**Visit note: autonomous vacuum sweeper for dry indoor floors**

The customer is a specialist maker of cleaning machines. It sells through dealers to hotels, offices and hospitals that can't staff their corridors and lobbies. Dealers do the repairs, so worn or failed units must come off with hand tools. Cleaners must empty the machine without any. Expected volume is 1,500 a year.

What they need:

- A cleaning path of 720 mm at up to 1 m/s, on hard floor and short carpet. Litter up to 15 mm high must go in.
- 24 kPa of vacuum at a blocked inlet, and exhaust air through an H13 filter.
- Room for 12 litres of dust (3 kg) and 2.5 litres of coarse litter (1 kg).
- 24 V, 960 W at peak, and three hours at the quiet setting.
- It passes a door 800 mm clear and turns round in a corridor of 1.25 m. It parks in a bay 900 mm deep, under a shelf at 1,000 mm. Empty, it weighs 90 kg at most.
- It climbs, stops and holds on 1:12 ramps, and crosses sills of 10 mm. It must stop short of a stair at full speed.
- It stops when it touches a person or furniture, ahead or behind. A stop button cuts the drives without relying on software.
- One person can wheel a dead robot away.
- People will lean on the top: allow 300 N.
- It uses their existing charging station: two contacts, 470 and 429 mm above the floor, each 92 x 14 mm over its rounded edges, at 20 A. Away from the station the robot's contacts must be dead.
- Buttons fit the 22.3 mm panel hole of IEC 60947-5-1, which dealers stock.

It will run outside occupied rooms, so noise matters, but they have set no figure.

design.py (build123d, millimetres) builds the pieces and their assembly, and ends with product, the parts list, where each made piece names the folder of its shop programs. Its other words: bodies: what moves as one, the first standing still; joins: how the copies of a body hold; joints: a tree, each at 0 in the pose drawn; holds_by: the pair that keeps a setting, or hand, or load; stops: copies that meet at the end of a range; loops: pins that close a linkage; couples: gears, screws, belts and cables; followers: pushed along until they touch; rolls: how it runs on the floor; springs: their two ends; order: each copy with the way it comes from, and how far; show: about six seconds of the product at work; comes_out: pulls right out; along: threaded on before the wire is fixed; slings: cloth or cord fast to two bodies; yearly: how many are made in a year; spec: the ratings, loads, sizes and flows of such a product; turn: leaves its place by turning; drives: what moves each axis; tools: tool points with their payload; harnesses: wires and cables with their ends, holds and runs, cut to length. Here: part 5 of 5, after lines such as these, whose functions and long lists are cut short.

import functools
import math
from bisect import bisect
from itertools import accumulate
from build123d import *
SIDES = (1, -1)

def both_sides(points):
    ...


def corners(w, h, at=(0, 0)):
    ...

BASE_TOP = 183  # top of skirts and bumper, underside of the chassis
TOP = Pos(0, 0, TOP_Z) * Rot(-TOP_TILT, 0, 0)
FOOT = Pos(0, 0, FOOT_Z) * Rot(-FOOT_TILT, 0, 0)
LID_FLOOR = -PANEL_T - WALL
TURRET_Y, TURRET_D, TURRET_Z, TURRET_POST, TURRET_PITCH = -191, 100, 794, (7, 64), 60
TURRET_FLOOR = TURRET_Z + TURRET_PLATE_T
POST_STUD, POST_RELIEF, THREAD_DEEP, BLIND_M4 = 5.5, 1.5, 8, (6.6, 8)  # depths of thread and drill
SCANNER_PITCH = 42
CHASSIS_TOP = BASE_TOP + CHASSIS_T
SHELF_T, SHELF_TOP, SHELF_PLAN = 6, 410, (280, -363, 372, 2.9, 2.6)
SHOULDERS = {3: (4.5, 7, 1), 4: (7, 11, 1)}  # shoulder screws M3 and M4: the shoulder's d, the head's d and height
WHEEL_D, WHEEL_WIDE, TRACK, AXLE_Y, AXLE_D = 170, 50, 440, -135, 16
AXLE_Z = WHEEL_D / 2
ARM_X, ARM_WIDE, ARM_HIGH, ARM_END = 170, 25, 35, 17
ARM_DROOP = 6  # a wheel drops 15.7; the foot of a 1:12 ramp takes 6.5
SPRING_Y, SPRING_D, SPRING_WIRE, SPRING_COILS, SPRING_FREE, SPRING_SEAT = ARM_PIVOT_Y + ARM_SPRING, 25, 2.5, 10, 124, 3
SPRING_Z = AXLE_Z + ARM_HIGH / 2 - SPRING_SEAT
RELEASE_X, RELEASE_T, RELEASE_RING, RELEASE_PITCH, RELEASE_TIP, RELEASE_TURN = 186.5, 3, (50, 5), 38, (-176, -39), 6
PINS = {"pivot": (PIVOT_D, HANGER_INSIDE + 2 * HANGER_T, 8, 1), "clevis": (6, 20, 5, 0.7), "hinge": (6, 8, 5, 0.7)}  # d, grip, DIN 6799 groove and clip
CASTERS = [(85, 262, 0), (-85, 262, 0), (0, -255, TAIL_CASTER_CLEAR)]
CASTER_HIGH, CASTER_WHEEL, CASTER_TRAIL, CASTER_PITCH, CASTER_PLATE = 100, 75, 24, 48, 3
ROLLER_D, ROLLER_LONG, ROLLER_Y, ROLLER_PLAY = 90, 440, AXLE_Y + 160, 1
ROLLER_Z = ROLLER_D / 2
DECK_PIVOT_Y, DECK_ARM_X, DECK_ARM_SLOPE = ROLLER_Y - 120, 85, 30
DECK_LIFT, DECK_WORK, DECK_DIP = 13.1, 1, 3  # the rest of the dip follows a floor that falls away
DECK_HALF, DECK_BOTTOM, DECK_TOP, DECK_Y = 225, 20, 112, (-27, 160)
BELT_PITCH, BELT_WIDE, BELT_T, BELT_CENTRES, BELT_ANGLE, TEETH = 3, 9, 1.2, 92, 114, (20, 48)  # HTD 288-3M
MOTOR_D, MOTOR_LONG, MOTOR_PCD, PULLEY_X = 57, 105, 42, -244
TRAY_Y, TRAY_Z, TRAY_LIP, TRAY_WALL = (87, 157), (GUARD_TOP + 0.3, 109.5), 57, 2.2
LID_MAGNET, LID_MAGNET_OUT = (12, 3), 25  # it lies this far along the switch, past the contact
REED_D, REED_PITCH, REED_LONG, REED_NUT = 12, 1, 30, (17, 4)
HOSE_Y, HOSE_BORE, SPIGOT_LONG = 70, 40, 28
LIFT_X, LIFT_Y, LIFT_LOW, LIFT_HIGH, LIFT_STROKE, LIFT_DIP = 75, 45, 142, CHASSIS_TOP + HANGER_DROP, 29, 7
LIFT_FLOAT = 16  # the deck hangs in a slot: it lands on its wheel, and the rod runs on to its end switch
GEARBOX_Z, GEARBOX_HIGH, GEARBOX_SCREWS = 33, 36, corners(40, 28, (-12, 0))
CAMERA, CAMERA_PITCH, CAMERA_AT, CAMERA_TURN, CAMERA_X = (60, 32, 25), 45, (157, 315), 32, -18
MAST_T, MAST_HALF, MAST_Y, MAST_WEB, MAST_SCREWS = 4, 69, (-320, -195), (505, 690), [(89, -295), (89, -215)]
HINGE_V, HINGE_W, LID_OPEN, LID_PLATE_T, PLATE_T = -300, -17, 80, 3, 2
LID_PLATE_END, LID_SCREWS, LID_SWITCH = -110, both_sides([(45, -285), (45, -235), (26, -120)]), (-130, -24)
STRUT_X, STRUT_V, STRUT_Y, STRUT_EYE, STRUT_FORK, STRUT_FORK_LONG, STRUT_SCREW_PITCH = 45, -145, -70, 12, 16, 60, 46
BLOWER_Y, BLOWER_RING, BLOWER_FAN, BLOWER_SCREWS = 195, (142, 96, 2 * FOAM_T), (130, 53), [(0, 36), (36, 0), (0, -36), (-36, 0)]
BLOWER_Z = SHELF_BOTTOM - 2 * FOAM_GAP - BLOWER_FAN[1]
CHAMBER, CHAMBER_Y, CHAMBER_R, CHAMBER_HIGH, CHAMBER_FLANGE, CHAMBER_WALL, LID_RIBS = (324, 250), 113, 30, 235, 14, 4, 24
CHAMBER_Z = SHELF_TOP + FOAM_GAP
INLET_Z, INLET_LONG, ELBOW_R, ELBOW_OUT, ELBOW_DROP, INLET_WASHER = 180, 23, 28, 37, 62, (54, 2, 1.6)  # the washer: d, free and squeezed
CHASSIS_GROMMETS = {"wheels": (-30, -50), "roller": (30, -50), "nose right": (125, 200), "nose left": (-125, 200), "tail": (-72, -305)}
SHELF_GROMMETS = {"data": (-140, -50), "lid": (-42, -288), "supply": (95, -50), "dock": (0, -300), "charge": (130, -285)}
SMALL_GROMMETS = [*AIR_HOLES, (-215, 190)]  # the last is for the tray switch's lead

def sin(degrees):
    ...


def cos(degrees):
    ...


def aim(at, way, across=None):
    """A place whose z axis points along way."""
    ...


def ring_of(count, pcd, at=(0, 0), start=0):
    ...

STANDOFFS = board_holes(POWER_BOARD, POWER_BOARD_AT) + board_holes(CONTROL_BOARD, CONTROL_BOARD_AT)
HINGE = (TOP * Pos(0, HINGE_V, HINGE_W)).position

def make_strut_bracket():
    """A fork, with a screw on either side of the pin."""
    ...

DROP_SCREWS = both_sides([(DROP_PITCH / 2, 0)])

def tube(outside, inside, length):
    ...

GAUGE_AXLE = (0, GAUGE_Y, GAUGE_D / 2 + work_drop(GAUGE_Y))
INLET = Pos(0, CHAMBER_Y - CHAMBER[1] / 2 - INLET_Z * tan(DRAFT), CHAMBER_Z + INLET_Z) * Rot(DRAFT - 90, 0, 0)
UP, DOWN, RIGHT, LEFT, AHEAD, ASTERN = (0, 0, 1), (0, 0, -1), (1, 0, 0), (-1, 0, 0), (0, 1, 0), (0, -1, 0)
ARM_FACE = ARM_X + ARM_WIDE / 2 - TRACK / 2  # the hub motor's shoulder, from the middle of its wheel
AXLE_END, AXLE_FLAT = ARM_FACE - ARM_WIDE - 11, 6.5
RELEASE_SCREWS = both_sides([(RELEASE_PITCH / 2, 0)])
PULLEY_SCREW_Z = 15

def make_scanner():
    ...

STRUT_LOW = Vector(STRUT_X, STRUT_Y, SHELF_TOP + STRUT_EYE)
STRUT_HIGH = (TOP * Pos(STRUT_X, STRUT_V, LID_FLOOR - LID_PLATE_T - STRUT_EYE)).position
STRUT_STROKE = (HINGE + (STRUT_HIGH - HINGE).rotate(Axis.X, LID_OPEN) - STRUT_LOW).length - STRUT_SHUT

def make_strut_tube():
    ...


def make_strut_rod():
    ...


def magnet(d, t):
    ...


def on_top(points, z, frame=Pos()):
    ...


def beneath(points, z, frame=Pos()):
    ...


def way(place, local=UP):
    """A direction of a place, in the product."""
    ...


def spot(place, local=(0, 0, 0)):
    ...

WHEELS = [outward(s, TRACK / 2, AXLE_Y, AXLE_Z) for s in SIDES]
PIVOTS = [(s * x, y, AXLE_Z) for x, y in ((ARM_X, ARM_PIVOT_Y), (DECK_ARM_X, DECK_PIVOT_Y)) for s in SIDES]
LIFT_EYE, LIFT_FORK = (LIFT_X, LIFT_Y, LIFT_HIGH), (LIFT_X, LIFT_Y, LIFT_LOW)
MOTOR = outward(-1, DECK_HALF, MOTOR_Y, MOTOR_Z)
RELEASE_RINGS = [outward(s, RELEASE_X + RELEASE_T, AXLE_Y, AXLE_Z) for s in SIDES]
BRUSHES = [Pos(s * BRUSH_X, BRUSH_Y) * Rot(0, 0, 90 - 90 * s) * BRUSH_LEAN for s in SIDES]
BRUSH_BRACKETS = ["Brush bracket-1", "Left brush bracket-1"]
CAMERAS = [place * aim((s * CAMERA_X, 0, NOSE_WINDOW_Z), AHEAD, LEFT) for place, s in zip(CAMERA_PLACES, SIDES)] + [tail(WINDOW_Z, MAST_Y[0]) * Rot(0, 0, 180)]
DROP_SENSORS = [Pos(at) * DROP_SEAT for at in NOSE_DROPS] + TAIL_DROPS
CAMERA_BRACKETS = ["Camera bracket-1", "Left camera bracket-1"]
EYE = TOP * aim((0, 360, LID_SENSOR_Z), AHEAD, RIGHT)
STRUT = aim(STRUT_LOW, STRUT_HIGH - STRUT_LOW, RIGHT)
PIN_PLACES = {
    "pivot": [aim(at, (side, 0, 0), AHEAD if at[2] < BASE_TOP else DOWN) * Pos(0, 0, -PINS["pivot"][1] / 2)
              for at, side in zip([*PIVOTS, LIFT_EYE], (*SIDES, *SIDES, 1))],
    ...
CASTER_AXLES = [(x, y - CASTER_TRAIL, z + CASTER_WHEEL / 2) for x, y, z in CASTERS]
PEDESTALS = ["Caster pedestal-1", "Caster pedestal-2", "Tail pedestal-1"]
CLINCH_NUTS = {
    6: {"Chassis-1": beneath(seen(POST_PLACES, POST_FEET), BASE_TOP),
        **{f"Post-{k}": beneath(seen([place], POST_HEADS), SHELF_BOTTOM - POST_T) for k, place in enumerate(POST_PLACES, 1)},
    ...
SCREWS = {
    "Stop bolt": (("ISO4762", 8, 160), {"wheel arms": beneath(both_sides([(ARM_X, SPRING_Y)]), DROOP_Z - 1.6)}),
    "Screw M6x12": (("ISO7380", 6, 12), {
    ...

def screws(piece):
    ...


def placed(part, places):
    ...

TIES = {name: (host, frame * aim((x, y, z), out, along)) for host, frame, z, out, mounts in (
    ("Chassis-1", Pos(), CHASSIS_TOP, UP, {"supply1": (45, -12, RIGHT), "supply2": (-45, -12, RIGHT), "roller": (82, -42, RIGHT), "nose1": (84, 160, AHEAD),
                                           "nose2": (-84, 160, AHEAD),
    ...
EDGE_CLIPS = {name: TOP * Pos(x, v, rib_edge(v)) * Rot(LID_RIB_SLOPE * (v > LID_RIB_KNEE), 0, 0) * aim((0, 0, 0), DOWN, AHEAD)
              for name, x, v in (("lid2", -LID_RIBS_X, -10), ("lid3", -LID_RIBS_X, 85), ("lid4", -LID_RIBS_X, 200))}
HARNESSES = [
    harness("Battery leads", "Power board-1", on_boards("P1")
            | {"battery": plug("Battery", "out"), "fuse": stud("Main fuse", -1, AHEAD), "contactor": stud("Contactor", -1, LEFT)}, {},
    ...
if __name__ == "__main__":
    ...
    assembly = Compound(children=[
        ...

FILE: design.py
        Pos(0, TURRET_Y, TURRET_FLOOR) * make_scanner(),  # Laser scanner-1
        TOP * aim((-MAST_HALF - LID_MAGNET_OUT, LID_SWITCH[0], LID_FLOOR), DOWN) * magnet(*LID_MAGNET),  # Lid magnet-1
        *placed(make_strut_bracket(), on_top([(STRUT_X, STRUT_Y)], SHELF_TOP) + beneath([(STRUT_X, STRUT_V)], LID_FLOOR - LID_PLATE_T, TOP)),  # Strut bracket
        STRUT * make_strut_tube(),  # Gas strut-1
        STRUT * make_strut_rod(),  # Strut rod-1
        STRUT * Pos(0, 0, 33) * tube(13.4, 10, 4),  # Strut ring-1

        *screws("Stop bolt"),  # Stop bolt
        *screws("Screw M6x12"),  # Screw M6x12
        *screws("Screw M6x20"),  # Screw M6x20
        *screws("Shoulder screw M4x2"),  # Shoulder screw M4x2
        *screws("Shoulder screw M4x2.5"),  # Shoulder screw M4x2.5
        *screws("Shoulder screw M4x3"),  # Shoulder screw M4x3
        *screws("Shoulder screw M3x2.5"),  # Shoulder screw M3x2.5
        *screws("Screw M4x6"),  # Screw M4x6
        *screws("Screw M4x8"),  # Screw M4x8
        *screws("Terminal screw"),  # Terminal screw
        *screws("Screw M4x10"),  # Screw M4x10
        *screws("Screw M4x16"),  # Screw M4x16
        *screws("Screw M3x10"),  # Screw M3x10
        *screws("Screw M3x8"),  # Screw M3x8
        *screws("Tapping screw 4.2"),  # Tapping screw 4.2
        *screws("Tapping screw 2.9"),  # Tapping screw 2.9
    ])


# ---------------------------------------------------------------- the product

STEEL, SHEET, STAINLESS, ALUMINIUM, BRASS = "mild steel S235", "steel DC01", "stainless steel 303", "aluminium 6061-T6", "brass C360"
STRONG_STEEL, LIGHT_PLATE, PROFILE = "structural steel S355", "aluminium 5052-H32", "aluminium 6063-T6"
BLACK, GLOSS, GREY, POWDER, ZINC = "#1c1b1c plastic", "#0b0b0d plastic", "#8d9096 plastic", "#33363b paint", "zinc steel"


def made(material, finish, *pieces):
    return {name: {"folder": name.lower().replace(" ", "_"), "material": material, "finish": finish} for name in pieces}


def bought(what, finish, material, grams, threads=None):
    return {"bought": what, "finish": finish, "material": material, "grams": grams} | ({"threads": threads} if threads else {})


def tapped(points, d, pitch, z0, z1, male=False):
    return [{"male": male, "d": d, "pitch": pitch, "from": [x, y, z0], "to": [x, y, z1]} for x, y in points]


def bought_screw(standard, d, length):
    if standard != "SHOULDER":
        return {"bought": f"{standard} {'' if standard == 'TAPPING' else 'M'}{d}x{length}"}
    (shoulder, thread), (neck, head, _) = length, SHOULDERS[d]
    return bought(f"flat-head shoulder screw M{d}, shoulder {neck} x {shoulder}, thread {thread} long, head {head}, with nylon locking patch",
                  "blackened steel", "steel", {3: 0.9, 4: 1.9}[d], tapped([(0, 0)], d, {3: 0.5, 4: 0.7}[d], -shoulder, -shoulder - thread, True))


# a 1:12 ramp asks 3 Nm of each brake
HUB_MOTOR = "servo hub motor 24 V 200 W, 170 x 50 tyre, with encoder, sealed bearings and a spring-applied brake 6 Nm, 24 V 8 W, with latching hand release"
CASTER = "swivel plate caster 75 mm, 60 kg, ball bearings"
ROLLER_MOTOR = "brushless motor 57 mm 24 V 100 W 3000 rpm with Hall sensors and driver"
ACTUATOR = "linear actuator 24 V 12 W 200 N, stroke 36, self-locking screw, end switches"
GEARMOTOR = "worm gear motor 5840 24 V 20 W 160 rpm, 8 mm D-shaft with ring groove"
BLOWER = "brushless vacuum motor 24 V 550 W, 24 kPa, with soft-start driver and thermal cut-out"
HOSE = "wire-wound PU stretch hose with cuffs, bore 40"
GAS_STRUT = "friction gas strut 6/15, 45 N of gas and 45 N of friction, with eyes"
RING_BUTTON = "push button 22 mm with blue ring light 12 V"
MAIN_SWITCH = "battery main switch 100 A 48 V for mounting behind a panel"
MIDDLE = [(0, 0)]
BUTTON_THREAD = tapped(MIDDLE, 22, 1, 0, -13, True)

PIECES = {
    **made(STEEL, POWDER, "Chassis", "Hanger", "Caster pedestal", "Tail pedestal", "Carrier arm", "Nose arm", "Nose carrier", "Drop bracket", "Battery tray",
           "Exhaust baffle"),
    **made(STRONG_STEEL, POWDER, "Bumper carrier"),
    **made(STEEL, "#5b6068 paint", "Deck hood", "Drive cheek", "Tray cheek", "Roller door", "Deck arm", "Spigot", "Lift lug", "Gauge arm"),
    **made(STEEL, ZINC, "Stop sleeve", "Release lever"),
    **made(SHEET, ZINC, "Battery strap", "Post", "Right wall", "Left wall", "Strut bracket", "Camera bracket", "Left camera bracket", "Lip strip"),
    **made(STRONG_STEEL, ZINC, "Mast", "Lid plate", "Brush bracket", "Left brush bracket"),
    **made(PROFILE, "aluminium", "Guard"),
    **made(LIGHT_PLATE, "aluminium", "Shelf", "Bag grid", "Turret plate"),
    **made("stainless steel 304", "stainless steel", "Pivot pin"),
    **made(STAINLESS, "stainless steel", "Clevis pin", "Hinge pin", "Idler stub", "Drive stub"),
    **made(ALUMINIUM, "aluminium", "Wheel arm", "Bearing housing", "Turret cap"),
    **made(ALUMINIUM, "#4a4846 paint", "Turret post"),
    **made(BRASS, "brass", "Charging contact"),
    **made("spring steel", "blackened steel", "Wheel spring"),
    **made("rubber NR", "black rubber", "Droop buffer"),
    **made("TPU", "black rubber", "Bump buffer"),  # 95 Shore A
    **made("rubber EPDM", "black rubber", "Mouth lip", "Pickup flap", "End skirt", "Nose bumper"),
    **made("foam", "dark grey foam", "Floor gasket", "Chamber seal", "Filter seal", "Blower ring", "Battery pad"),  # closed-cell EPDM
    **made("foam", "dark grey foam", "Sound lining"),  # open-cell melamine
    **made("ABS", "#625d5d paint", "Tail shell"),
    **made("ABS", "#24262d paint", "Nose shell"),
    **made("ABS", "#a9a6aa paint", "Shoulder trim"),
    **made("ABS", BLACK, "Right skirt", "Left skirt", "Nose skirt", "Tray", "Belt cover"),
    **made("PA6-GF30", GREY, "Bag chamber", "Chamber lid"),
    **made("PC-ABS V0", "#4b4f55 plastic", "Blower box"),
    **made("PC-ABS", BLACK, "Collar", "Lid", "Turret base", "Window bezel"),
    **made("PC-ABS V0", "#55504f plastic", "Contact block"),
    **made("TPU", GLOSS, "Tail bumper"),
    **made("acrylic", GLOSS, "Top panel"),
    **made("acrylic", "white plastic", "Corner inlay"),
    **made("PC", GLOSS, "Window pane"),  # black, but clear to infrared
    **made("PC", "#e6c93a plastic", "Bumper dot", "Bumper marker"),
    **made("FR4", "green plastic", "Power board", "Control board"),
    **{name: bought_screw(*size) for name, (size, _) in SCREWS.items()},
    **{name: {"bought": size} for name, size in {
        "Pivot clip": "DIN6799 8", "Small clip": "DIN6799 5", "Axle nut": "ISO4035 M16x1.5", "Axle set screw": "ISO4026 M8x12",
        "Pulley set screw": "ISO4026 M4x5", "Stop washer": "ISO7089 M8", "Stop nut": "ISO4032 M8", "Tray magnet": "MAGNET 20x5",
        "Lid magnet": "MAGNET 12x3", "Stub ring": "ORING 9x1.8",
        "Insert": "INSERT M5x8", "Standoff": "STANDOFF M3x14", "Clinch nut M6": "CLINCH M6", "Clinch nut M4": "CLINCH M4"}.items()},
    **{ring: bought("deep-groove ball bearing 6000-2RS, 10 x 26 x 8", "steel", "steel", grams) for ring, grams in (("Inner ring", 6), ("Outer ring", 13))},
    "Bush": bought("flanged plain bush 10 x 12 x 12, flange 18 x 1", "#d9d2b0 plastic", "acetal (POM)", 0.8),
    "Hub stator": bought(HUB_MOTOR, "copper", "steel", 1500, tapped(MIDDLE, AXLE_D, 1.5, ARM_FACE - ARM_WIDE + 3, AXLE_END, True)),
    "Hub brake": bought(HUB_MOTOR, "steel", "steel", 320),
    "Release ring": bought(HUB_MOTOR, "steel", "steel", 55, tapped(RELEASE_SCREWS, 4, 0.7, 0, RELEASE_RING[1])),
    "Hub rotor": bought(HUB_MOTOR, "black paint", "aluminium", 1200),
    "Tyre": bought(HUB_MOTOR, "grey rubber", "rubber", 450),
    "Caster plate": bought(CASTER, ZINC, "steel", 170),
    "Caster fork": bought(CASTER, ZINC, "steel", 150),
    "Caster wheel": bought(CASTER, GREY, "PA6", 110),
    "Gauge wheel": bought("wheel 50 x 13, plain bore 6, non-marking, 25 kg", GREY, "PA6", 18),
    "Roller brush": bought("anti-static roller brush 90 x 440", "#2b3f66 plastic", "PA6", 620),
    "Side brush": bought("side brush 180 mm, snap-on hub with D-bore 8", BLACK, "PA6", 35),
    "Roller motor": bought(ROLLER_MOTOR, "black paint", "aluminium", 750, tapped(ring_of(4, MOTOR_PCD, start=45), 4, 0.7, 0, -9)),
    "Roller rotor": bought(ROLLER_MOTOR, "steel", "steel", 300),
    "Motor pulley": bought("HTD 3M pulley, 20 teeth, bore 8", "aluminium", "aluminium", 11,
                           [{"male": False, "d": 4, "pitch": 0.7, "from": [9, 0, PULLEY_SCREW_Z], "to": [3.5, 0, PULLEY_SCREW_Z]}]),
    "Roller pulley": bought("HTD 3M pulley, 48 teeth, bore 10", "aluminium", "aluminium", 50,
                            [{"male": False, "d": 4, "pitch": 0.7, "from": [10, 0, PULLEY_SCREW_Z], "to": [4, 0, PULLEY_SCREW_Z]}]),
    "Belt": bought("toothed belt HTD 288-3M-9", "black rubber", "rubber", 7),
    "Lift actuator": bought(ACTUATOR, "aluminium", "aluminium", 260),
    "Lift rod": bought(ACTUATOR, "stainless steel", "steel", 70),
    "Brush motor": bought(GEARMOTOR, ZINC, "zinc", 330, tapped(GEARBOX_SCREWS, 3, 0.5, GEARBOX_Z, GEARBOX_Z + 8)),
    "Brush shaft": bought(GEARMOTOR, "steel", "steel", 35),
    "Suction hose": bought(HOSE, "grey rubber", "TPU", 110) | {"flexible": True},
    "Hose cuff": bought(HOSE, "black rubber", "TPU", 6),
    "Hose clip": bought("worm-drive hose clip 32-50", "stainless steel", "stainless steel", 22),
    "Inlet elbow": bought("bulkhead elbow for 40 hose, M40 x 1.5", GREY, "PP", 45, tapped(MIDDLE, HOSE_BORE, 1.5, 14, 0, True)),
    "Inlet washer": bought("EPDM sealing washer 40 x 54 x 2", "black rubber", "rubber EPDM", 2.5),
    "Inlet nut": bought("lock nut M40 x 1.5", GREY, "PA6", 4, tapped(MIDDLE, HOSE_BORE, 1.5, 0, 6)),
    "Thumb screw": bought("knurled thumb screw DIN 653 M5x16 with nylon locking patch", ZINC, "steel", 12, tapped(MIDDLE, 5, 0.8, 0, -16, True)),
    "Door screw": bought("knurled thumb screw DIN 653 M4x10 with nylon locking patch", ZINC, "steel", 6, tapped(MIDDLE, 4, 0.7, 0, -10, True)),
    "Dust bag": bought("nonwoven dust bag 12 L with side collar and flap", "white fabric", "fabric", 90),
    "Fine filter": bought("H13 pleated filter 220 x 90 x 30 in an ABS frame", "white plastic", "ABS", 130),
    "Blower": bought(BLOWER, ZINC, "steel", 1250),
    "Impeller": bought(BLOWER, "aluminium", "aluminium", 350),
    "Battery": bought("LiFePO4 battery pack 24 V 60 Ah with BMS protection, thermistor, RS485 and a charge port that wakes it", "#23395b plastic", "ABS",
                      14000),
    "Main fuse": bought("MIDI fuse 60 A 32 V in holder", "#b3261e plastic", "PA6", 50),
    "Charge fuse": bought("MIDI fuse 30 A 32 V in holder", "#b3261e plastic", "PA6", 50),
    "Charge diode": bought("ideal diode module 60 V 50 A with M5 studs", "black paint", "aluminium", 35),
    "Main switch": bought(MAIN_SWITCH, BLACK, "PA6", 110, BUTTON_THREAD),
    "Switch knob": bought(MAIN_SWITCH, "#b3261e plastic", "PA6", 10),
    "Reed switch": bought("reed switch M12 x 1, 30 long, 24 V, normally open", BLACK, "PA6", 6, tapped(MIDDLE, REED_D, REED_PITCH, 0, REED_LONG, True)),
    "Reed nut": bought("polyamide lock nut M12 x 1", BLACK, "PA6", 0.6, tapped(MIDDLE, REED_D, REED_PITCH, 0, REED_NUT[1])),
    "Contactor": bought("DC contactor 100 A, coil 24 V 3 W", BLACK, "PA6", 190),
    "Wheel drive": bought("two-channel hub servo drive 24 V 2 x 15 A, CAN, with safe torque off and two brake outputs on a supply of their own",
                          "black paint", "aluminium", 430),
    "Computer": bought("fanless navigation computer 12 V 25 W", "#3b3f46 paint", "aluminium", 1600),
    "Router": bought("4G and WLAN router 12 V 3 W", BLACK, "aluminium", 180),
    "Air switch": bought("air wave pressure switch 24 V, normally closed", GREY, "ABS", 25),
    "Tail air tube": bought("EPDM sensing tube 10 x 7, 900 long, with plugs and barb", "black rubber", "rubber EPDM", 42),
    "Nose air tube": bought("EPDM sensing tube 10 x 7, 770 long, with plugs and barb", "black rubber", "rubber EPDM", 35),
    "Depth camera": bought("stereo depth camera USB 5 V 2 W", "#2e3033 paint", "aluminium", 90, tapped(both_sides([(CAMERA_PITCH / 2, 0)]), 3, 0.5, 0, 8)),
    "Drop sensor": bought("time-of-flight drop sensor, range 1 m, 12 V 0.2 W", BLACK, "ABS", 10, tapped(DROP_SCREWS, 3, 0.5, 0, 8)),
    "Horn sonar": bought("ultrasonic head with horn, RS485, 12 V 0.3 W", "#5a524c plastic", "ABS", 22),
    "Sonar": bought("flush ultrasonic head, RS485, 12 V 0.3 W", "#5a524c plastic", "ABS", 16),
    "Colour camera": bought("flush colour camera USB 5 V 1 W", "#4b4f55 plastic", "aluminium", 14),
    "Dock sensor": bought("infrared dock receiver 12 V 0.1 W", "#b9b4ad plastic", "ABS", 5),
    "Status light": bought("LED light bar, blue, 12 V 0.5 W", "#4f8fe0 plastic", "PC", 6),
    "Touch screen": bought("10.1 inch touch screen with 2 mm toughened cover glass, USB-C 5 V 5 W", "#050608 plastic", "glass", 420),
    "Stop button": bought("emergency stop button 22 mm, two normally closed contacts 24 V 3 A", "#d0201a plastic", "PA6", 55, BUTTON_THREAD),
    "Power button": bought("flush push button 22 mm 24 V", BLACK, "PA6", 25, BUTTON_THREAD),
    "Ring button": bought(RING_BUTTON, "#4f8fe0 plastic", "PC", 26, BUTTON_THREAD),
    "Button face": bought(RING_BUTTON, BLACK, "PC", 2),
    "Panel nut": bought("panel nut M22 x 1", ZINC, "brass", 7, tapped(MIDDLE, 22, 1, 0, 4)),
    "Laser scanner": bought("2D laser scanner, Ethernet, 12 V 3 W", GLOSS, "aluminium", 170, tapped(both_sides([(SCANNER_PITCH / 2, 0)]), 3, 0.5, 0, 8)),
    "Gas strut": bought(GAS_STRUT, "black paint", "steel", 70),

    "Strut rod": bought(GAS_STRUT, "chrome", "steel", 40),
    "Strut ring": bought(GAS_STRUT, "black rubber", "rubber NBR", 0.2),
    "Chassis grommet": bought("rubber grommet 26 x 32 for 4 mm plate", "black rubber", "rubber", 4),
    "Shelf grommet": bought("rubber grommet 26 x 32 for 6 mm plate", "black rubber", "rubber", 4),
    "Small grommet": bought("rubber grommet 6 x 9 for 4 mm plate", "black rubber", "rubber", 0.5),
    "Tie mount": bought("self-adhesive cable tie mount 19 x 19", "white plastic", "PA6", 1),
    "Edge clip": bought("cable tie edge clip for edges of 1 to 3", BLACK, "PA6", 1),
}
PIECES["Turret post"]["threads"] = (tapped(MIDDLE, 4, 0.7, TURRET_POST[1] + POST_STUD, TURRET_POST[1] + POST_RELIEF, True)
                                    + tapped(MIDDLE, 3, 0.5, 0, THREAD_DEEP))
PIECES["Turret cap"]["threads"] = tapped(corners(TURRET_PITCH, TURRET_PITCH), 4, 0.7, 0, BLIND_M4[0])


def each(piece, *numbers):
    """Names of copies: each("Pin", 3) gives the first three, each("Pin", 2, 4) the second to the fourth."""
    first, last = numbers if len(numbers) > 1 else (1, *numbers)
    return [f"{piece}-{k}" for k in range(first, last + 1)]


def copy(number, *pieces):
    return [f"{piece}-{number}" for piece in pieces]


def screwed(*groups):
    """Names and places of the screws of these groups."""
    found = {}
    for piece, (_, all_groups) in SCREWS.items():
        places = [(group, place) for group, places in all_groups.items() for place in places]
        found |= {f"{piece}-{k}": place for k, (group, place) in enumerate(places, 1) if group in groups}
    return found


def put(copies, source=UP, travel=60):
    return {"put": [copies] if isinstance(copies, str) else list(copies), "from": source, "travel": travel}


def fasten(*groups, travel=25):
    found = screwed(*groups)
    return put(found, way(next(iter(found.values()))), travel)


def group(name, first, *steps):
    return {"group": name, "steps": [{"put": [first] if isinstance(first, str) else first}, *steps]}


def pinned(which, number, clip, *moves):
    """A pin and its clip; moves lead on from where the pin is free of its holes."""
    place = PIN_PLACES[which][number - 1]
    path = [way(place, (0, 0, -PINS[which][1] - 6)), *moves]
    return {"put": [f"{which.capitalize()} pin-{number}"], "path": path}, put(clip, way(place, LEFT), 12)


def joined(kind, host, *copies):
    return [[name, host, kind] for name in copies]


def hinge(name, on, at, axis=RIGHT, **more):
    return {"name": name, "type": "hinge", "on": on, "moves": name, "at": at, "axis": axis, **more}


def ties_on(*hosts):
    return [f"Tie mount-{k}" for k, (host, _) in enumerate(TIES.values(), 1) if host in hosts]


def clinch_nuts(*hosts):
    """Name, host and place of the clinch nuts in these copies, or of all."""
    found = []
    for d, by_host in CLINCH_NUTS.items():
        places = [(host, place) for host, places in by_host.items() for place in places]
        found += [(f"Clinch nut M{d}-{k}", host, place) for k, (host, place) in enumerate(places, 1) if host in hosts or not hosts]
    return found


def clinch(host):
    names, _, places = zip(*clinch_nuts(host))
    return put(names, way(places[0]), 8)


def put_clinched(host, source=UP):
    """A sheet piece gets its nuts at the press, and then goes in."""
    name = host.lower().replace("-", " ")
    return group(name, host, clinch(host)), put(f"@{name}", source)


def stick_ties(host):
    return [put(f"Tie mount-{k}", way(place), 12) for k, (on, place) in enumerate(TIES.values(), 1) if on == host]


def wheel_steps(k, side):
    out, inward = (side, 0, 0), (-side, 0, 0)
    return [group(f"hub {k}", copy(k, "Hub stator", "Hub brake", "Release ring", "Hub rotor", "Tyre"),
                  put(f"Release lever-{k}", inward), fasten(f"release {k}")),
            group(f"wheel {k}", f"Wheel arm-{k}", put(f"Bush-{2 * k - 1}", RIGHT, 20), put(f"Bush-{2 * k}", LEFT, 20),
                  put(f"@hub {k}", out), put(f"Axle nut-{k}", inward, 20), put(f"Axle set screw-{k}", UP, 20)),
            put(f"Stop sleeve-{k}", DOWN), put(f"Bump buffer-{k}", DOWN), put(f"Wheel spring-{k}", DOWN, 100), put(f"@wheel {k}", DOWN, 180),
            *pinned("pivot", k, f"Pivot clip-{k}")]


def bearing_steps(k, side, stub_shaft):
    out = (side, 0, 0)
    return [put(stub_shaft, out), put(copy(k, "Inner ring", "Outer ring"), out), put(f"Bearing housing-{k}", out), fasten(f"bearing {k}")]


def brush_steps(k):
    return [group(f"side brush {k}", BRUSH_BRACKETS[k - 1], clinch(BRUSH_BRACKETS[k - 1]), put(copy(k, "Brush motor", "Brush shaft"), way(BRUSHES[k - 1]), 40),
                  fasten(f"brush motor {k}")),
            put(f"@side brush {k}", DOWN, 180)]


def camera_steps(k):
    ahead = way(CAMERAS[k - 1])
    return [group(f"low camera {k}", CAMERA_BRACKETS[k - 1], clinch(CAMERA_BRACKETS[k - 1]), put(f"Depth camera-{k}", ahead, 30), fasten(f"camera {k}")),
            put(f"@low camera {k}", ahead, 120)]


def drop_steps(k):
    return [put(f"Drop sensor-{k}", way(DROP_SENSORS[k - 1]), 40), fasten(f"drop sensor {k}")]


LID_UP, LID_DOWN = way(TOP), way(TOP, DOWN)
ORDER = [
    {"put": ["Chassis-1"]}, clinch("Chassis-1"), put(each("Nose arm", 2), DOWN),
    *[step for host in PEDESTALS + each("Carrier arm", 2) for step in put_clinched(host, DOWN)],
    put(each("Hanger", 4) + ["Exhaust baffle-1"], DOWN), put(["Hanger-5", "Battery tray-1"]),
    group("nose carrier", "Nose carrier-1", clinch("Nose carrier-1"), put(each("Drop bracket", 3))), put("@nose carrier", DOWN),
    put(each("Standoff", len(STANDOFFS))), put(each("Chassis grommet", len(CHASSIS_GROMMETS)) + each("Small grommet", len(SMALL_GROMMETS))),
    *stick_ties("Chassis-1"), *[step for k in range(1, 6) for step in drop_steps(k)],
    *[put(copy(k, "Caster plate", "Caster fork", "Caster wheel"), DOWN) for k in (1, 2, 3)], fasten("casters"),
    *wheel_steps(1, 1), *wheel_steps(2, -1),
    put(each("Droop buffer", 2), DOWN), put(each("Stop washer", 2), DOWN), fasten("wheel arms", travel=160), put(each("Stop nut", 2)),
    group("belt", "Motor pulley-1", {"put": ["Belt-1"], "path": [(0, 30 * cos(BELT_ANGLE), 30 * sin(BELT_ANGLE)), (-30, 0, 0)]}),
    group("roller door", "Roller door-1", *bearing_steps(1, 1, "Idler stub-1"), put("Stub ring-1", LEFT, 20), put("End skirt-1", LEFT), fasten("end skirt 1")),
    group("deck", "Deck hood-1", clinch("Deck hood-1"), put("Drive cheek-1", LEFT), put("Tray cheek-1", RIGHT), put(each("Deck arm", 2), ASTERN),
          put(["Spigot-1", "Lift lug-1"]), put(each("Gauge arm", 2), AHEAD), put(["Bush-5", "Bush-7"], RIGHT, 20), put(["Bush-6", "Bush-8"], LEFT, 20),
          *bearing_steps(2, -1, "Drive stub-1"),
          put(["Roller motor-1", "Roller rotor-1"], RIGHT, 45), put("Roller pulley-1", LEFT, 30), put("@belt", LEFT, 30),
          put(each("Pulley set screw", 2), UP, 10), fasten("roller motor"), put("Belt cover-1", LEFT), fasten("belt cover"),
          put("Reed switch-1", LEFT, 15), put("Reed nut-1", LEFT, 35), put("End skirt-2", RIGHT, 20), fasten("end skirt 2"),
          put("Guard-1", DOWN), fasten("guard"), put("Pickup flap-1", RIGHT, 480),
          put("Mouth lip-1", DOWN, 20), put(each("Lip strip", 2), DOWN, 20), fasten("mouth lip"),
          put("Gauge wheel-1", AHEAD), *pinned("clevis", 4, "Small clip-4")),
    put("@deck", DOWN, 180), *pinned("pivot", 3, "Pivot clip-3"), *pinned("pivot", 4, "Pivot clip-4"),
    put(["Lift actuator-1", "Lift rod-1"], UP, 190), *pinned("pivot", 5, "Pivot clip-5"), *pinned("clevis", 1, "Small clip-1", (-50, -10, 0), (0, 0, 200)),
    *camera_steps(1), *camera_steps(2), fasten("camera brackets"),
    group("tail bumper", "Tail bumper-1", put(each("Horn sonar", 2), ASTERN, 40), put(each("Bumper dot", 2)), put(each("Bumper marker", 2), ASTERN, 20)),
    put("@tail bumper", ASTERN, 220), fasten("bumper skirt"),
    group("carrier", "Bumper carrier-1", put("Tail air tube-1", UP, 20)), put("@carrier", DOWN), fasten("carrier"),
    put("Right skirt-1", RIGHT), put("Left skirt-1", LEFT), fasten("side skirt"),
    group("nose skirt", "Nose skirt-1", put(each("Sonar", 2) + ["Status light-1", "Nose air tube-1"], AHEAD, 40), put("Nose bumper-1", AHEAD, 140)),
    put("@nose skirt", AHEAD, 230), fasten("nose skirt"), *brush_steps(1), *brush_steps(2), fasten("brush brackets"), fasten("brush ears"),
    *[put(f"Side brush-{k}", way(place, DOWN), 30) for k, place in enumerate(BRUSHES, 1)],
    put("Battery-1"), put(each("Battery pad", 2), UP, 10), put(each("Battery strap", 2), UP, 210), fasten("straps"),
    put(copy(1, "Wheel drive", "Contactor", "Main fuse", "Charge fuse", "Charge diode", "Power board", "Control board") + each("Air switch", 2)),
    fasten("low units", "boards"),
    *[step for host in each("Post", 4) for step in put_clinched(host)], fasten("posts"),
    put("Blower box-1"), fasten("blower box"), put("Sound lining-1", UP, 230), put("Blower ring-1", UP, 90), put(["Blower-1", "Impeller-1"], UP, 150),
    put("Blower ring-2"),
    put("Hose cuff-1", UP, 100), put("Hose clip-1", UP, 100), put("Suction hose-1", UP, 100), put("Hose cuff-2"),
    group("shelf", "Shelf-1", put(each("Shelf grommet", len(SHELF_GROMMETS))), put("Main switch-1", DOWN), put("Panel nut-5", UP, 20), put("Switch knob-1"),
          *stick_ties("Shelf-1")),
    put("@shelf", UP, 190), fasten("shelf"), put("Hose clip-2"),
    put(copy(1, "Computer", "Router", "Strut bracket")), *put_clinched("Right wall-1"), *put_clinched("Left wall-1"), fasten("high units"),
    group("mast", "Mast-1", put("Depth camera-3", ASTERN), fasten("camera 3"), put("Reed switch-2", LEFT, 15), put("Reed nut-2", LEFT, 35),
          *stick_ties("Mast-1")),
    put("@mast"), fasten("mast"), put("Floor gasket-1"),
    group("chamber", "Bag chamber-1", put(each("Insert", 4), UP, 15), put("Inlet washer-1", way(INLET, DOWN), 30), put("Inlet elbow-1", way(INLET, DOWN)),
          put("Inlet nut-1", way(INLET), 30)),
    put("@chamber"), fasten("chamber"),
    group("filter", "Fine filter-1", put("Filter seal-1", DOWN, 15)), put("@filter", UP, 240),
    put("Bag grid-1", UP, 220), {"put": ["Dust bag-1"], "path": [(0, 7.5, 0), (0, 0, 220)]},
    put("Chamber seal-1"), put("Chamber lid-1"), put(each("Thumb screw", 4), UP, 20),
    put(copy(1, "Gas strut", "Strut rod", "Strut ring")), *pinned("clevis", 2, "Small clip-2"),
    group("lid plate", "Lid plate-1", put("Strut bracket-2", LID_DOWN), fasten("strut head"), *stick_ties("Lid plate-1")), put("@lid plate", LID_UP),
    *pinned("hinge", 1, "Small clip-5"), *pinned("hinge", 2, "Small clip-6"), *pinned("clevis", 3, "Small clip-3"),
    group("contacts", "Contact block-1", put(each("Charging contact", 2) + ["Dock sensor-1"], ASTERN, 30), fasten("contacts", "terminals")),
    group("tail shell", "Tail shell-1", put("Window bezel-1", AHEAD), put("@contacts", AHEAD), fasten("tail fittings"), put("Window pane-1", ASTERN, 20)),
    put("Nose shell-1", AHEAD, 380), put("@tail shell", ASTERN, 420), fasten("nose shell", "tail shell"),  # through the open top
    put("Shoulder trim-1", UP, 200), fasten("trim"),
    group("collar", "Collar-1", put(each("Corner inlay", 2), way(FOOT, DOWN), 20)), put("@collar", UP, 280), fasten("collar", travel=60),
    group("turret", "Turret cap-1", put(each("Turret post", 4), DOWN, 20), put("Laser scanner-1", DOWN, 70), put("Turret plate-1", DOWN, 20),
          put("Turret base-1", DOWN, 20), fasten("turret")),
    group("lid", "Lid-1", put(copy(1, "Touch screen", "Stop button", "Power button"), LID_UP),
          *[put(copy(k, "Ring button", "Button face"), LID_UP) for k in (1, 2)], put(each("Panel nut", 4) + ["Lid magnet-1"], LID_DOWN, 30),
          put(each("Sonar", 3, 4) + ["Colour camera-1"], way(EYE), 30), put("@turret", LID_UP), fasten("turret base"), *stick_ties("Lid-1"),
          put(each("Edge clip", len(EDGE_CLIPS)), LID_DOWN, 15),
          {"put": ["Top panel-1"], "path": [way(TOP, (0, 0, 24)), way(TOP, (0, -4, 0)), (0, 0, 200)]}),
    put("@lid", LID_UP, 150), fasten("lid"),  # through the top panel's holes
    put("Roller brush-1", RIGHT, 540), put("@roller door", RIGHT, 130), put(each("Door screw", 2), RIGHT, 80),  # as in service
    group("tray", "Tray-1", put(each("Tray magnet", 2), UP, 80)), put("@tray", RIGHT, 540),
]

BODIES = {
    "frame": ["Chassis-1"],
    **{f"wheel arm {k}": copy(k, "Wheel arm", "Hub stator", "Hub brake", "Axle nut", "Axle set screw") + each("Bush", 2 * k - 1, 2 * k) for k in (1, 2)},
    **{f"wheel {k}": copy(k, "Hub rotor", "Tyre") for k in (1, 2)},
    **{f"release {k}": [*copy(k, "Release ring", "Release lever"), *screwed(f"release {k}")] for k in (1, 2)},
    **{f"swivel {k}": [f"Caster fork-{k}"] for k in (1, 2, 3)},
    **{f"caster {k}": [f"Caster wheel-{k}"] for k in (1, 2, 3)},
    **{f"side brush {k}": copy(k, "Brush shaft", "Side brush") for k in (1, 2)},
    "deck": [*copy(1, "Deck hood", "Drive cheek", "Tray cheek", "Roller door", "Spigot", "Lift lug", "Guard", "Pickup flap", "Mouth lip"), *each("Lip strip", 2),
             *each("End skirt", 2), *each("Gauge arm", 2), *copy(4, "Clevis pin", "Small clip"),
             *copy(1, "Roller motor", "Belt", "Belt cover", "Hose cuff", "Hose clip"), *each("Deck arm", 2), *each("Bush", 5, 8), *each("Door screw", 2),
             *copy(1, "Reed switch", "Reed nut"), *each("Bearing housing", 2), *each("Outer ring", 2), *[name for name, _, _ in clinch_nuts("Deck hood-1")],
             *screwed("bearing 1", "bearing 2", "roller motor", "belt cover", "guard", "mouth lip", "end skirt 1", "end skirt 2")],
    "gauge wheel": ["Gauge wheel-1"],
    "roller": [*copy(1, "Roller brush", "Idler stub", "Stub ring", "Drive stub", "Roller pulley"), *each("Inner ring", 2), "Pulley set screw-2"],
    "roller motor": copy(1, "Roller rotor", "Motor pulley", "Pulley set screw"),
    "tray": ["Tray-1", *each("Tray magnet", 2)],
    "actuator": ["Lift actuator-1"],
    "lift rod": copy(1, "Lift rod", "Clevis pin", "Small clip"),
    "blower": ["Impeller-1"],
    "lid": [*copy(1, "Lid", "Top panel", "Lid plate", "Touch screen", "Stop button", "Power button", "Turret base", "Turret cap", "Laser scanner",
                  "Turret plate", "Colour camera", "Lid magnet"),
            *each("Ring button", 2), *each("Button face", 2), *each("Panel nut", 4), *each("Turret post", 4), *each("Sonar", 3, 4), "Strut bracket-2",
            "Clevis pin-3", "Small clip-3", *each("Edge clip", len(EDGE_CLIPS)),
            *screwed("turret", "turret base", "lid", "strut head"), *ties_on("Lid-1", "Lid plate-1")],
    "strut": ["Gas strut-1"],
    "strut rod": ["Strut rod-1", "Strut ring-1"],
}

product = {
    "name": "Autonomous vacuum sweeper, 720 mm path",
    "yearly": 1500,
    "pieces": PIECES,
    "bodies": BODIES,
    "joins": [
        # MIG fillets and stitches, before the powder coat
        *joined("weld", "Chassis-1", *each("Hanger", 5), *PEDESTALS, *each("Carrier arm", 2), "Battery tray-1", "Exhaust baffle-1"),
        *joined("weld", "Chassis-1", *each("Nose arm", 2)), *joined("weld", "Nose carrier-1", *each("Nose arm", 2), *each("Drop bracket", 3)),
        *joined("weld", "Deck hood-1", *copy(1, "Drive cheek", "Tray cheek", "Spigot", "Lift lug"), *each("Deck arm", 2), *each("Gauge arm", 2)),
        # bushes, outer rings, clinch nuts and standoffs are drawn at their seats' size: the interference lies in their tolerances and knurls
        *[[f"Bush-{k + 1}", (each("Wheel arm", 2) + each("Deck arm", 2))[k // 2], "press"] for k in range(8)],
        *[[name, host, "press"] for name, host, _ in clinch_nuts()],
        *[[f"{a}-{k}", f"{b}-{k}", "press"] for k in (1, 2)
          for a, b in (("Outer ring", "Bearing housing"), ("Bump buffer", "Stop bolt"), ("Droop buffer", "Stop bolt"))],
        ["Inner ring-1", "Idler stub-1", "press"], ["Inner ring-2", "Drive stub-1", "press"],
        *joined("press", "Chassis-1", *each("Standoff", len(STANDOFFS))),
        *joined("press", "Bag chamber-1", *each("Insert", 4), "Filter seal-1"),  # the knurled inserts are melted in
        *joined("press", "Tail bumper-1", *each("Horn sonar", 2)),
        *joined("rests", "Bag chamber-1", "Fine filter-1", "Bag grid-1"), ["Dust bag-1", "Inlet elbow-1", "press"], ["Blower ring-1", "Blower box-1", "press"],
        *[[*copy(k, "Side brush", "Brush shaft"), "snap"] for k in (1, 2)],
        ["Switch knob-1", "Main switch-1", "press"], ["Stub ring-1", "Roller brush-1", "press"], ["Pickup flap-1", "Guard-1", "press"],
        *joined("clamp", "Lid-1", *each("Edge clip", len(EDGE_CLIPS))),
        ["Hose cuff-1", "Spigot-1", "press"], ["Hose cuff-2", "Inlet elbow-1", "press"], *[[*copy(k, "Hose clip", "Hose cuff"), "clamp"] for k in (1, 2)],
        # flush sensors, and the magnets in their pockets, are bedded in adhesive sealant
        *joined("glue", "Nose skirt-1", *each("Sonar", 2), "Status light-1"), *joined("glue", "Tray-1", *each("Tray magnet", 2)),
        *joined("glue", "Lid-1", *each("Sonar", 3, 4), "Colour camera-1"), ["Dock sensor-1", "Contact block-1", "glue"],
        # acrylic foam tape, or contact adhesive on rubber
        *joined("glue", "Lid-1", "Top panel-1", "Touch screen-1", "Lid magnet-1"),
        *joined("glue", "Tail bumper-1", *each("Bumper dot", 2), *each("Bumper marker", 2)),
        *joined("glue", "Collar-1", *each("Corner inlay", 2)),
        ["Window pane-1", "Window bezel-1", "glue"], ["Tail air tube-1", "Bumper carrier-1", "glue"],
        *joined("glue", "Nose skirt-1", "Nose air tube-1", "Nose bumper-1"),
        *joined("glue", "Suction hose-1", *each("Hose cuff", 2)),  # the hose comes with its cuffs bonded on
        # foam and tie mounts are self-adhesive on one side
        *joined("glue", "Blower-1", *each("Blower ring", 2)), ["Sound lining-1", "Blower box-1", "glue"], ["Filter seal-1", "Fine filter-1", "glue"],
        *joined("glue", "Battery-1", *each("Battery pad", 2)), ["Chamber seal-1", "Bag chamber-1", "glue"], ["Floor gasket-1", "Shelf-1", "glue"],
        *[[f"Tie mount-{k}", host, "glue"] for k, (host, _) in enumerate(TIES.values(), 1)],
    ],
    "joints": [
        *[hinge(f"wheel arm {k}", "frame", PIVOTS[k - 1], range=[-ARM_DROOP, 0]) for k in (1, 2)],
        *[hinge(f"release {k}", f"wheel arm {k}", spot(place), range=[0, RELEASE_TURN], holds_by=copy(k, "Release ring", "Hub stator"))
          for k, place in enumerate(RELEASE_RINGS, 1)],
        *[hinge(f"wheel {k}", f"wheel arm {k}", spot(WHEELS[k - 1]), LEFT) for k in (1, 2)],
        *[hinge(f"swivel {k}", "frame", (x, y, z + CASTER_HIGH - 13), UP) for k, (x, y, z) in enumerate(CASTERS, 1)],
        *[hinge(f"caster {k}", f"swivel {k}", at, LEFT) for k, at in enumerate(CASTER_AXLES, 1)],
        *[hinge(f"side brush {k}", "frame", spot(place, (0, 0, GEARBOX_Z)), way(place)) for k, place in enumerate(BRUSHES, 1)],
        hinge("deck", "frame", (0, DECK_PIVOT_Y, AXLE_Z), range=[-DECK_DIP, DECK_LIFT]),
        hinge("roller", "deck", (0, ROLLER_Y, ROLLER_Z)),
        hinge("roller motor", "deck", spot(MOTOR)),
        hinge("gauge wheel", "deck", GAUGE_AXLE, LEFT),
        {"name": "tray", "type": "slide", "on": "deck", "moves": "tray", "at": (0, sum(TRAY_Y) / 2, TRAY_Z[0]), "axis": RIGHT, "range": [0, 540],
         "comes_out": True,
         "holds_by": ["Tray magnet-1", "Drive cheek-1"]},
        {"name": "float", "type": "turn-slide", "on": "deck", "moves": "lift rod", "at": LIFT_FORK, "axis": DOWN, "about": RIGHT,
         "range": {"slide": [0, LIFT_FLOAT], "turn": [-25, 6]}},
        {"name": "lift", "type": "slide", "on": "lift rod", "moves": "actuator", "at": LIFT_FORK, "axis": DOWN, "range": [-LIFT_DIP, LIFT_STROKE]},
        hinge("blower", "frame", (0, BLOWER_Y, BLOWER_Z), UP),
        hinge("lid", "frame", HINGE, range=[0, LID_OPEN], holds_by=["Strut ring-1", "Gas strut-1"]),
        hinge("strut", "frame", STRUT_LOW),
        {"name": "strut rod", "type": "slide", "on": "strut", "moves": "strut rod", "at": STRUT_LOW, "axis": way(STRUT), "range": [0, STRUT_STROKE]},
    ],
    "loops": [{"between": ["actuator", "frame"], "at": LIFT_EYE, "axis": RIGHT}, {"between": ["strut rod", "lid"], "at": STRUT_HIGH, "axis": RIGHT}],
    "followers": [{"joint": "float.slide", "between": ["Clevis pin-1", "Lift lug-1"], "toward": -1}],  # the deck hangs on the pin by its weight
    "couples": [{"follows": "roller motor", "drive": "roller", "between": ["Motor pulley-1", "Roller pulley-1"], "belt": "Belt-1"}],
    "stops": [
        *[{"joint": f"wheel arm {k}", "at": at, "between": copy(k, "Wheel arm", buffer)} for k in (1, 2)
          for at, buffer in ((0, "Bump buffer"), (-ARM_DROOP, "Droop buffer"))],
        *[{"joint": "float.slide", "at": at, "between": ["Clevis pin-1", "Lift lug-1"]} for at in (0, LIFT_FLOAT)],
        {"joint": "tray", "at": 0, "between": ["Tray-1", "Tray cheek-1"]},
        {"joint": "lid", "at": 0, "between": ["Lid-1", "Collar-1"]},
        {"joint": "lid", "at": LID_OPEN, "between": ["Strut rod-1", "Gas strut-1"]},
    ],
    "springs": [{"copy": f"Wheel spring-{k}", "from": ["frame", (s * ARM_X, SPRING_Y, BASE_TOP)], "to": [f"wheel arm {k}", (s * ARM_X, SPRING_Y, SPRING_Z)]}
                for k, s in enumerate(SIDES, 1)],
    "slings": [["Suction hose-1", "frame", "deck"]],  # a stretch hose: it shortens as the deck rises, and never stops it
    "rolls": {"along": AHEAD, "wheels": [[f"wheel {k}", f"Tyre-{k}"] for k in (1, 2)] + [[f"caster {k}", f"Caster wheel-{k}"] for k in (1, 2)]},
    "drives": [
        *[{"joint": f"wheel {k}", "by": copy(k, "Hub stator", "Hub rotor"), "rated": 8, "peak": 15, "speed": 675, "brake": True}
          for k in (1, 2)],  # 1 m/s
        *[{"joint": f"side brush {k}", "by": copy(k, "Brush motor", "Brush shaft"), "rated": 0.7, "peak": 1.5, "speed": 960} for k in (1, 2)],
        {"joint": "roller", "by": ["Roller motor-1", "Roller rotor-1"], "rated": 0.72, "peak": 1.5, "speed": 7500},
        {"joint": "lift", "by": ["Lift actuator-1", "Lift rod-1"], "rated": 200, "peak": 300, "speed": 8, "brake": True},  # its screw locks itself
        {"joint": "blower", "by": ["Blower-1", "Impeller-1"], "rated": 0.2, "peak": 0.3, "speed": 126000},
    ],
    "tools": [{"on": "Bag chamber-1", "at": (0, CHAMBER_Y, CHAMBER_Z + CHAMBER_HIGH / 2), "payload_kg": 3},  # 12 litres of dust
              {"on": "Guard-1", "at": (0, sum(TRAY_Y) / 2, TRAY_Z[0]), "payload_kg": 1}],
    "harnesses": HARNESSES,
    "order": ORDER,
    "show": [
        {"move": {"lift": LIFT_STROKE}, "seconds": 0.6},
        {"move": {"roll": 200, "lift": 0, "side brush 1": 360, "side brush 2": -360, "roller": 720, "blower": 1440}, "seconds": 1},
        {"move": {"roll": 900, "side brush 1": 1800, "side brush 2": -1800, "roller": 4320, "blower": 8640}, "seconds": 2.2, "steady": True},
        {"move": {"lid": LID_OPEN, "tray": 280}, "seconds": 1.4},
        {"move": {"lid": 0, "tray": 0}, "seconds": 1.2},
    ],
    "spec": {"grams": 80000, "size": [None, None, 870], "volts": 24, "watts": 960, "run_hours": 3,  # peak power; the hours are at the quiet setting's 430 W
             "loads": [{"in": "Bag chamber-1", "bar": 0.24}],  # a vacuum, not a pressure
             "flows": [{"of": "air", "in": (0, HOSE_Y, DECK_TOP + 3), "out": spot(INLET, (0, 0, INLET_LONG - 3)), "bore": 30},  # from the deck into the bag
                       {"of": "air", "in": (0, BLOWER_Y, CHAMBER_Z), "out": (0, BLOWER_Y, CHASSIS_TOP), "bore": 6}]},  # from the filter through the blower
}
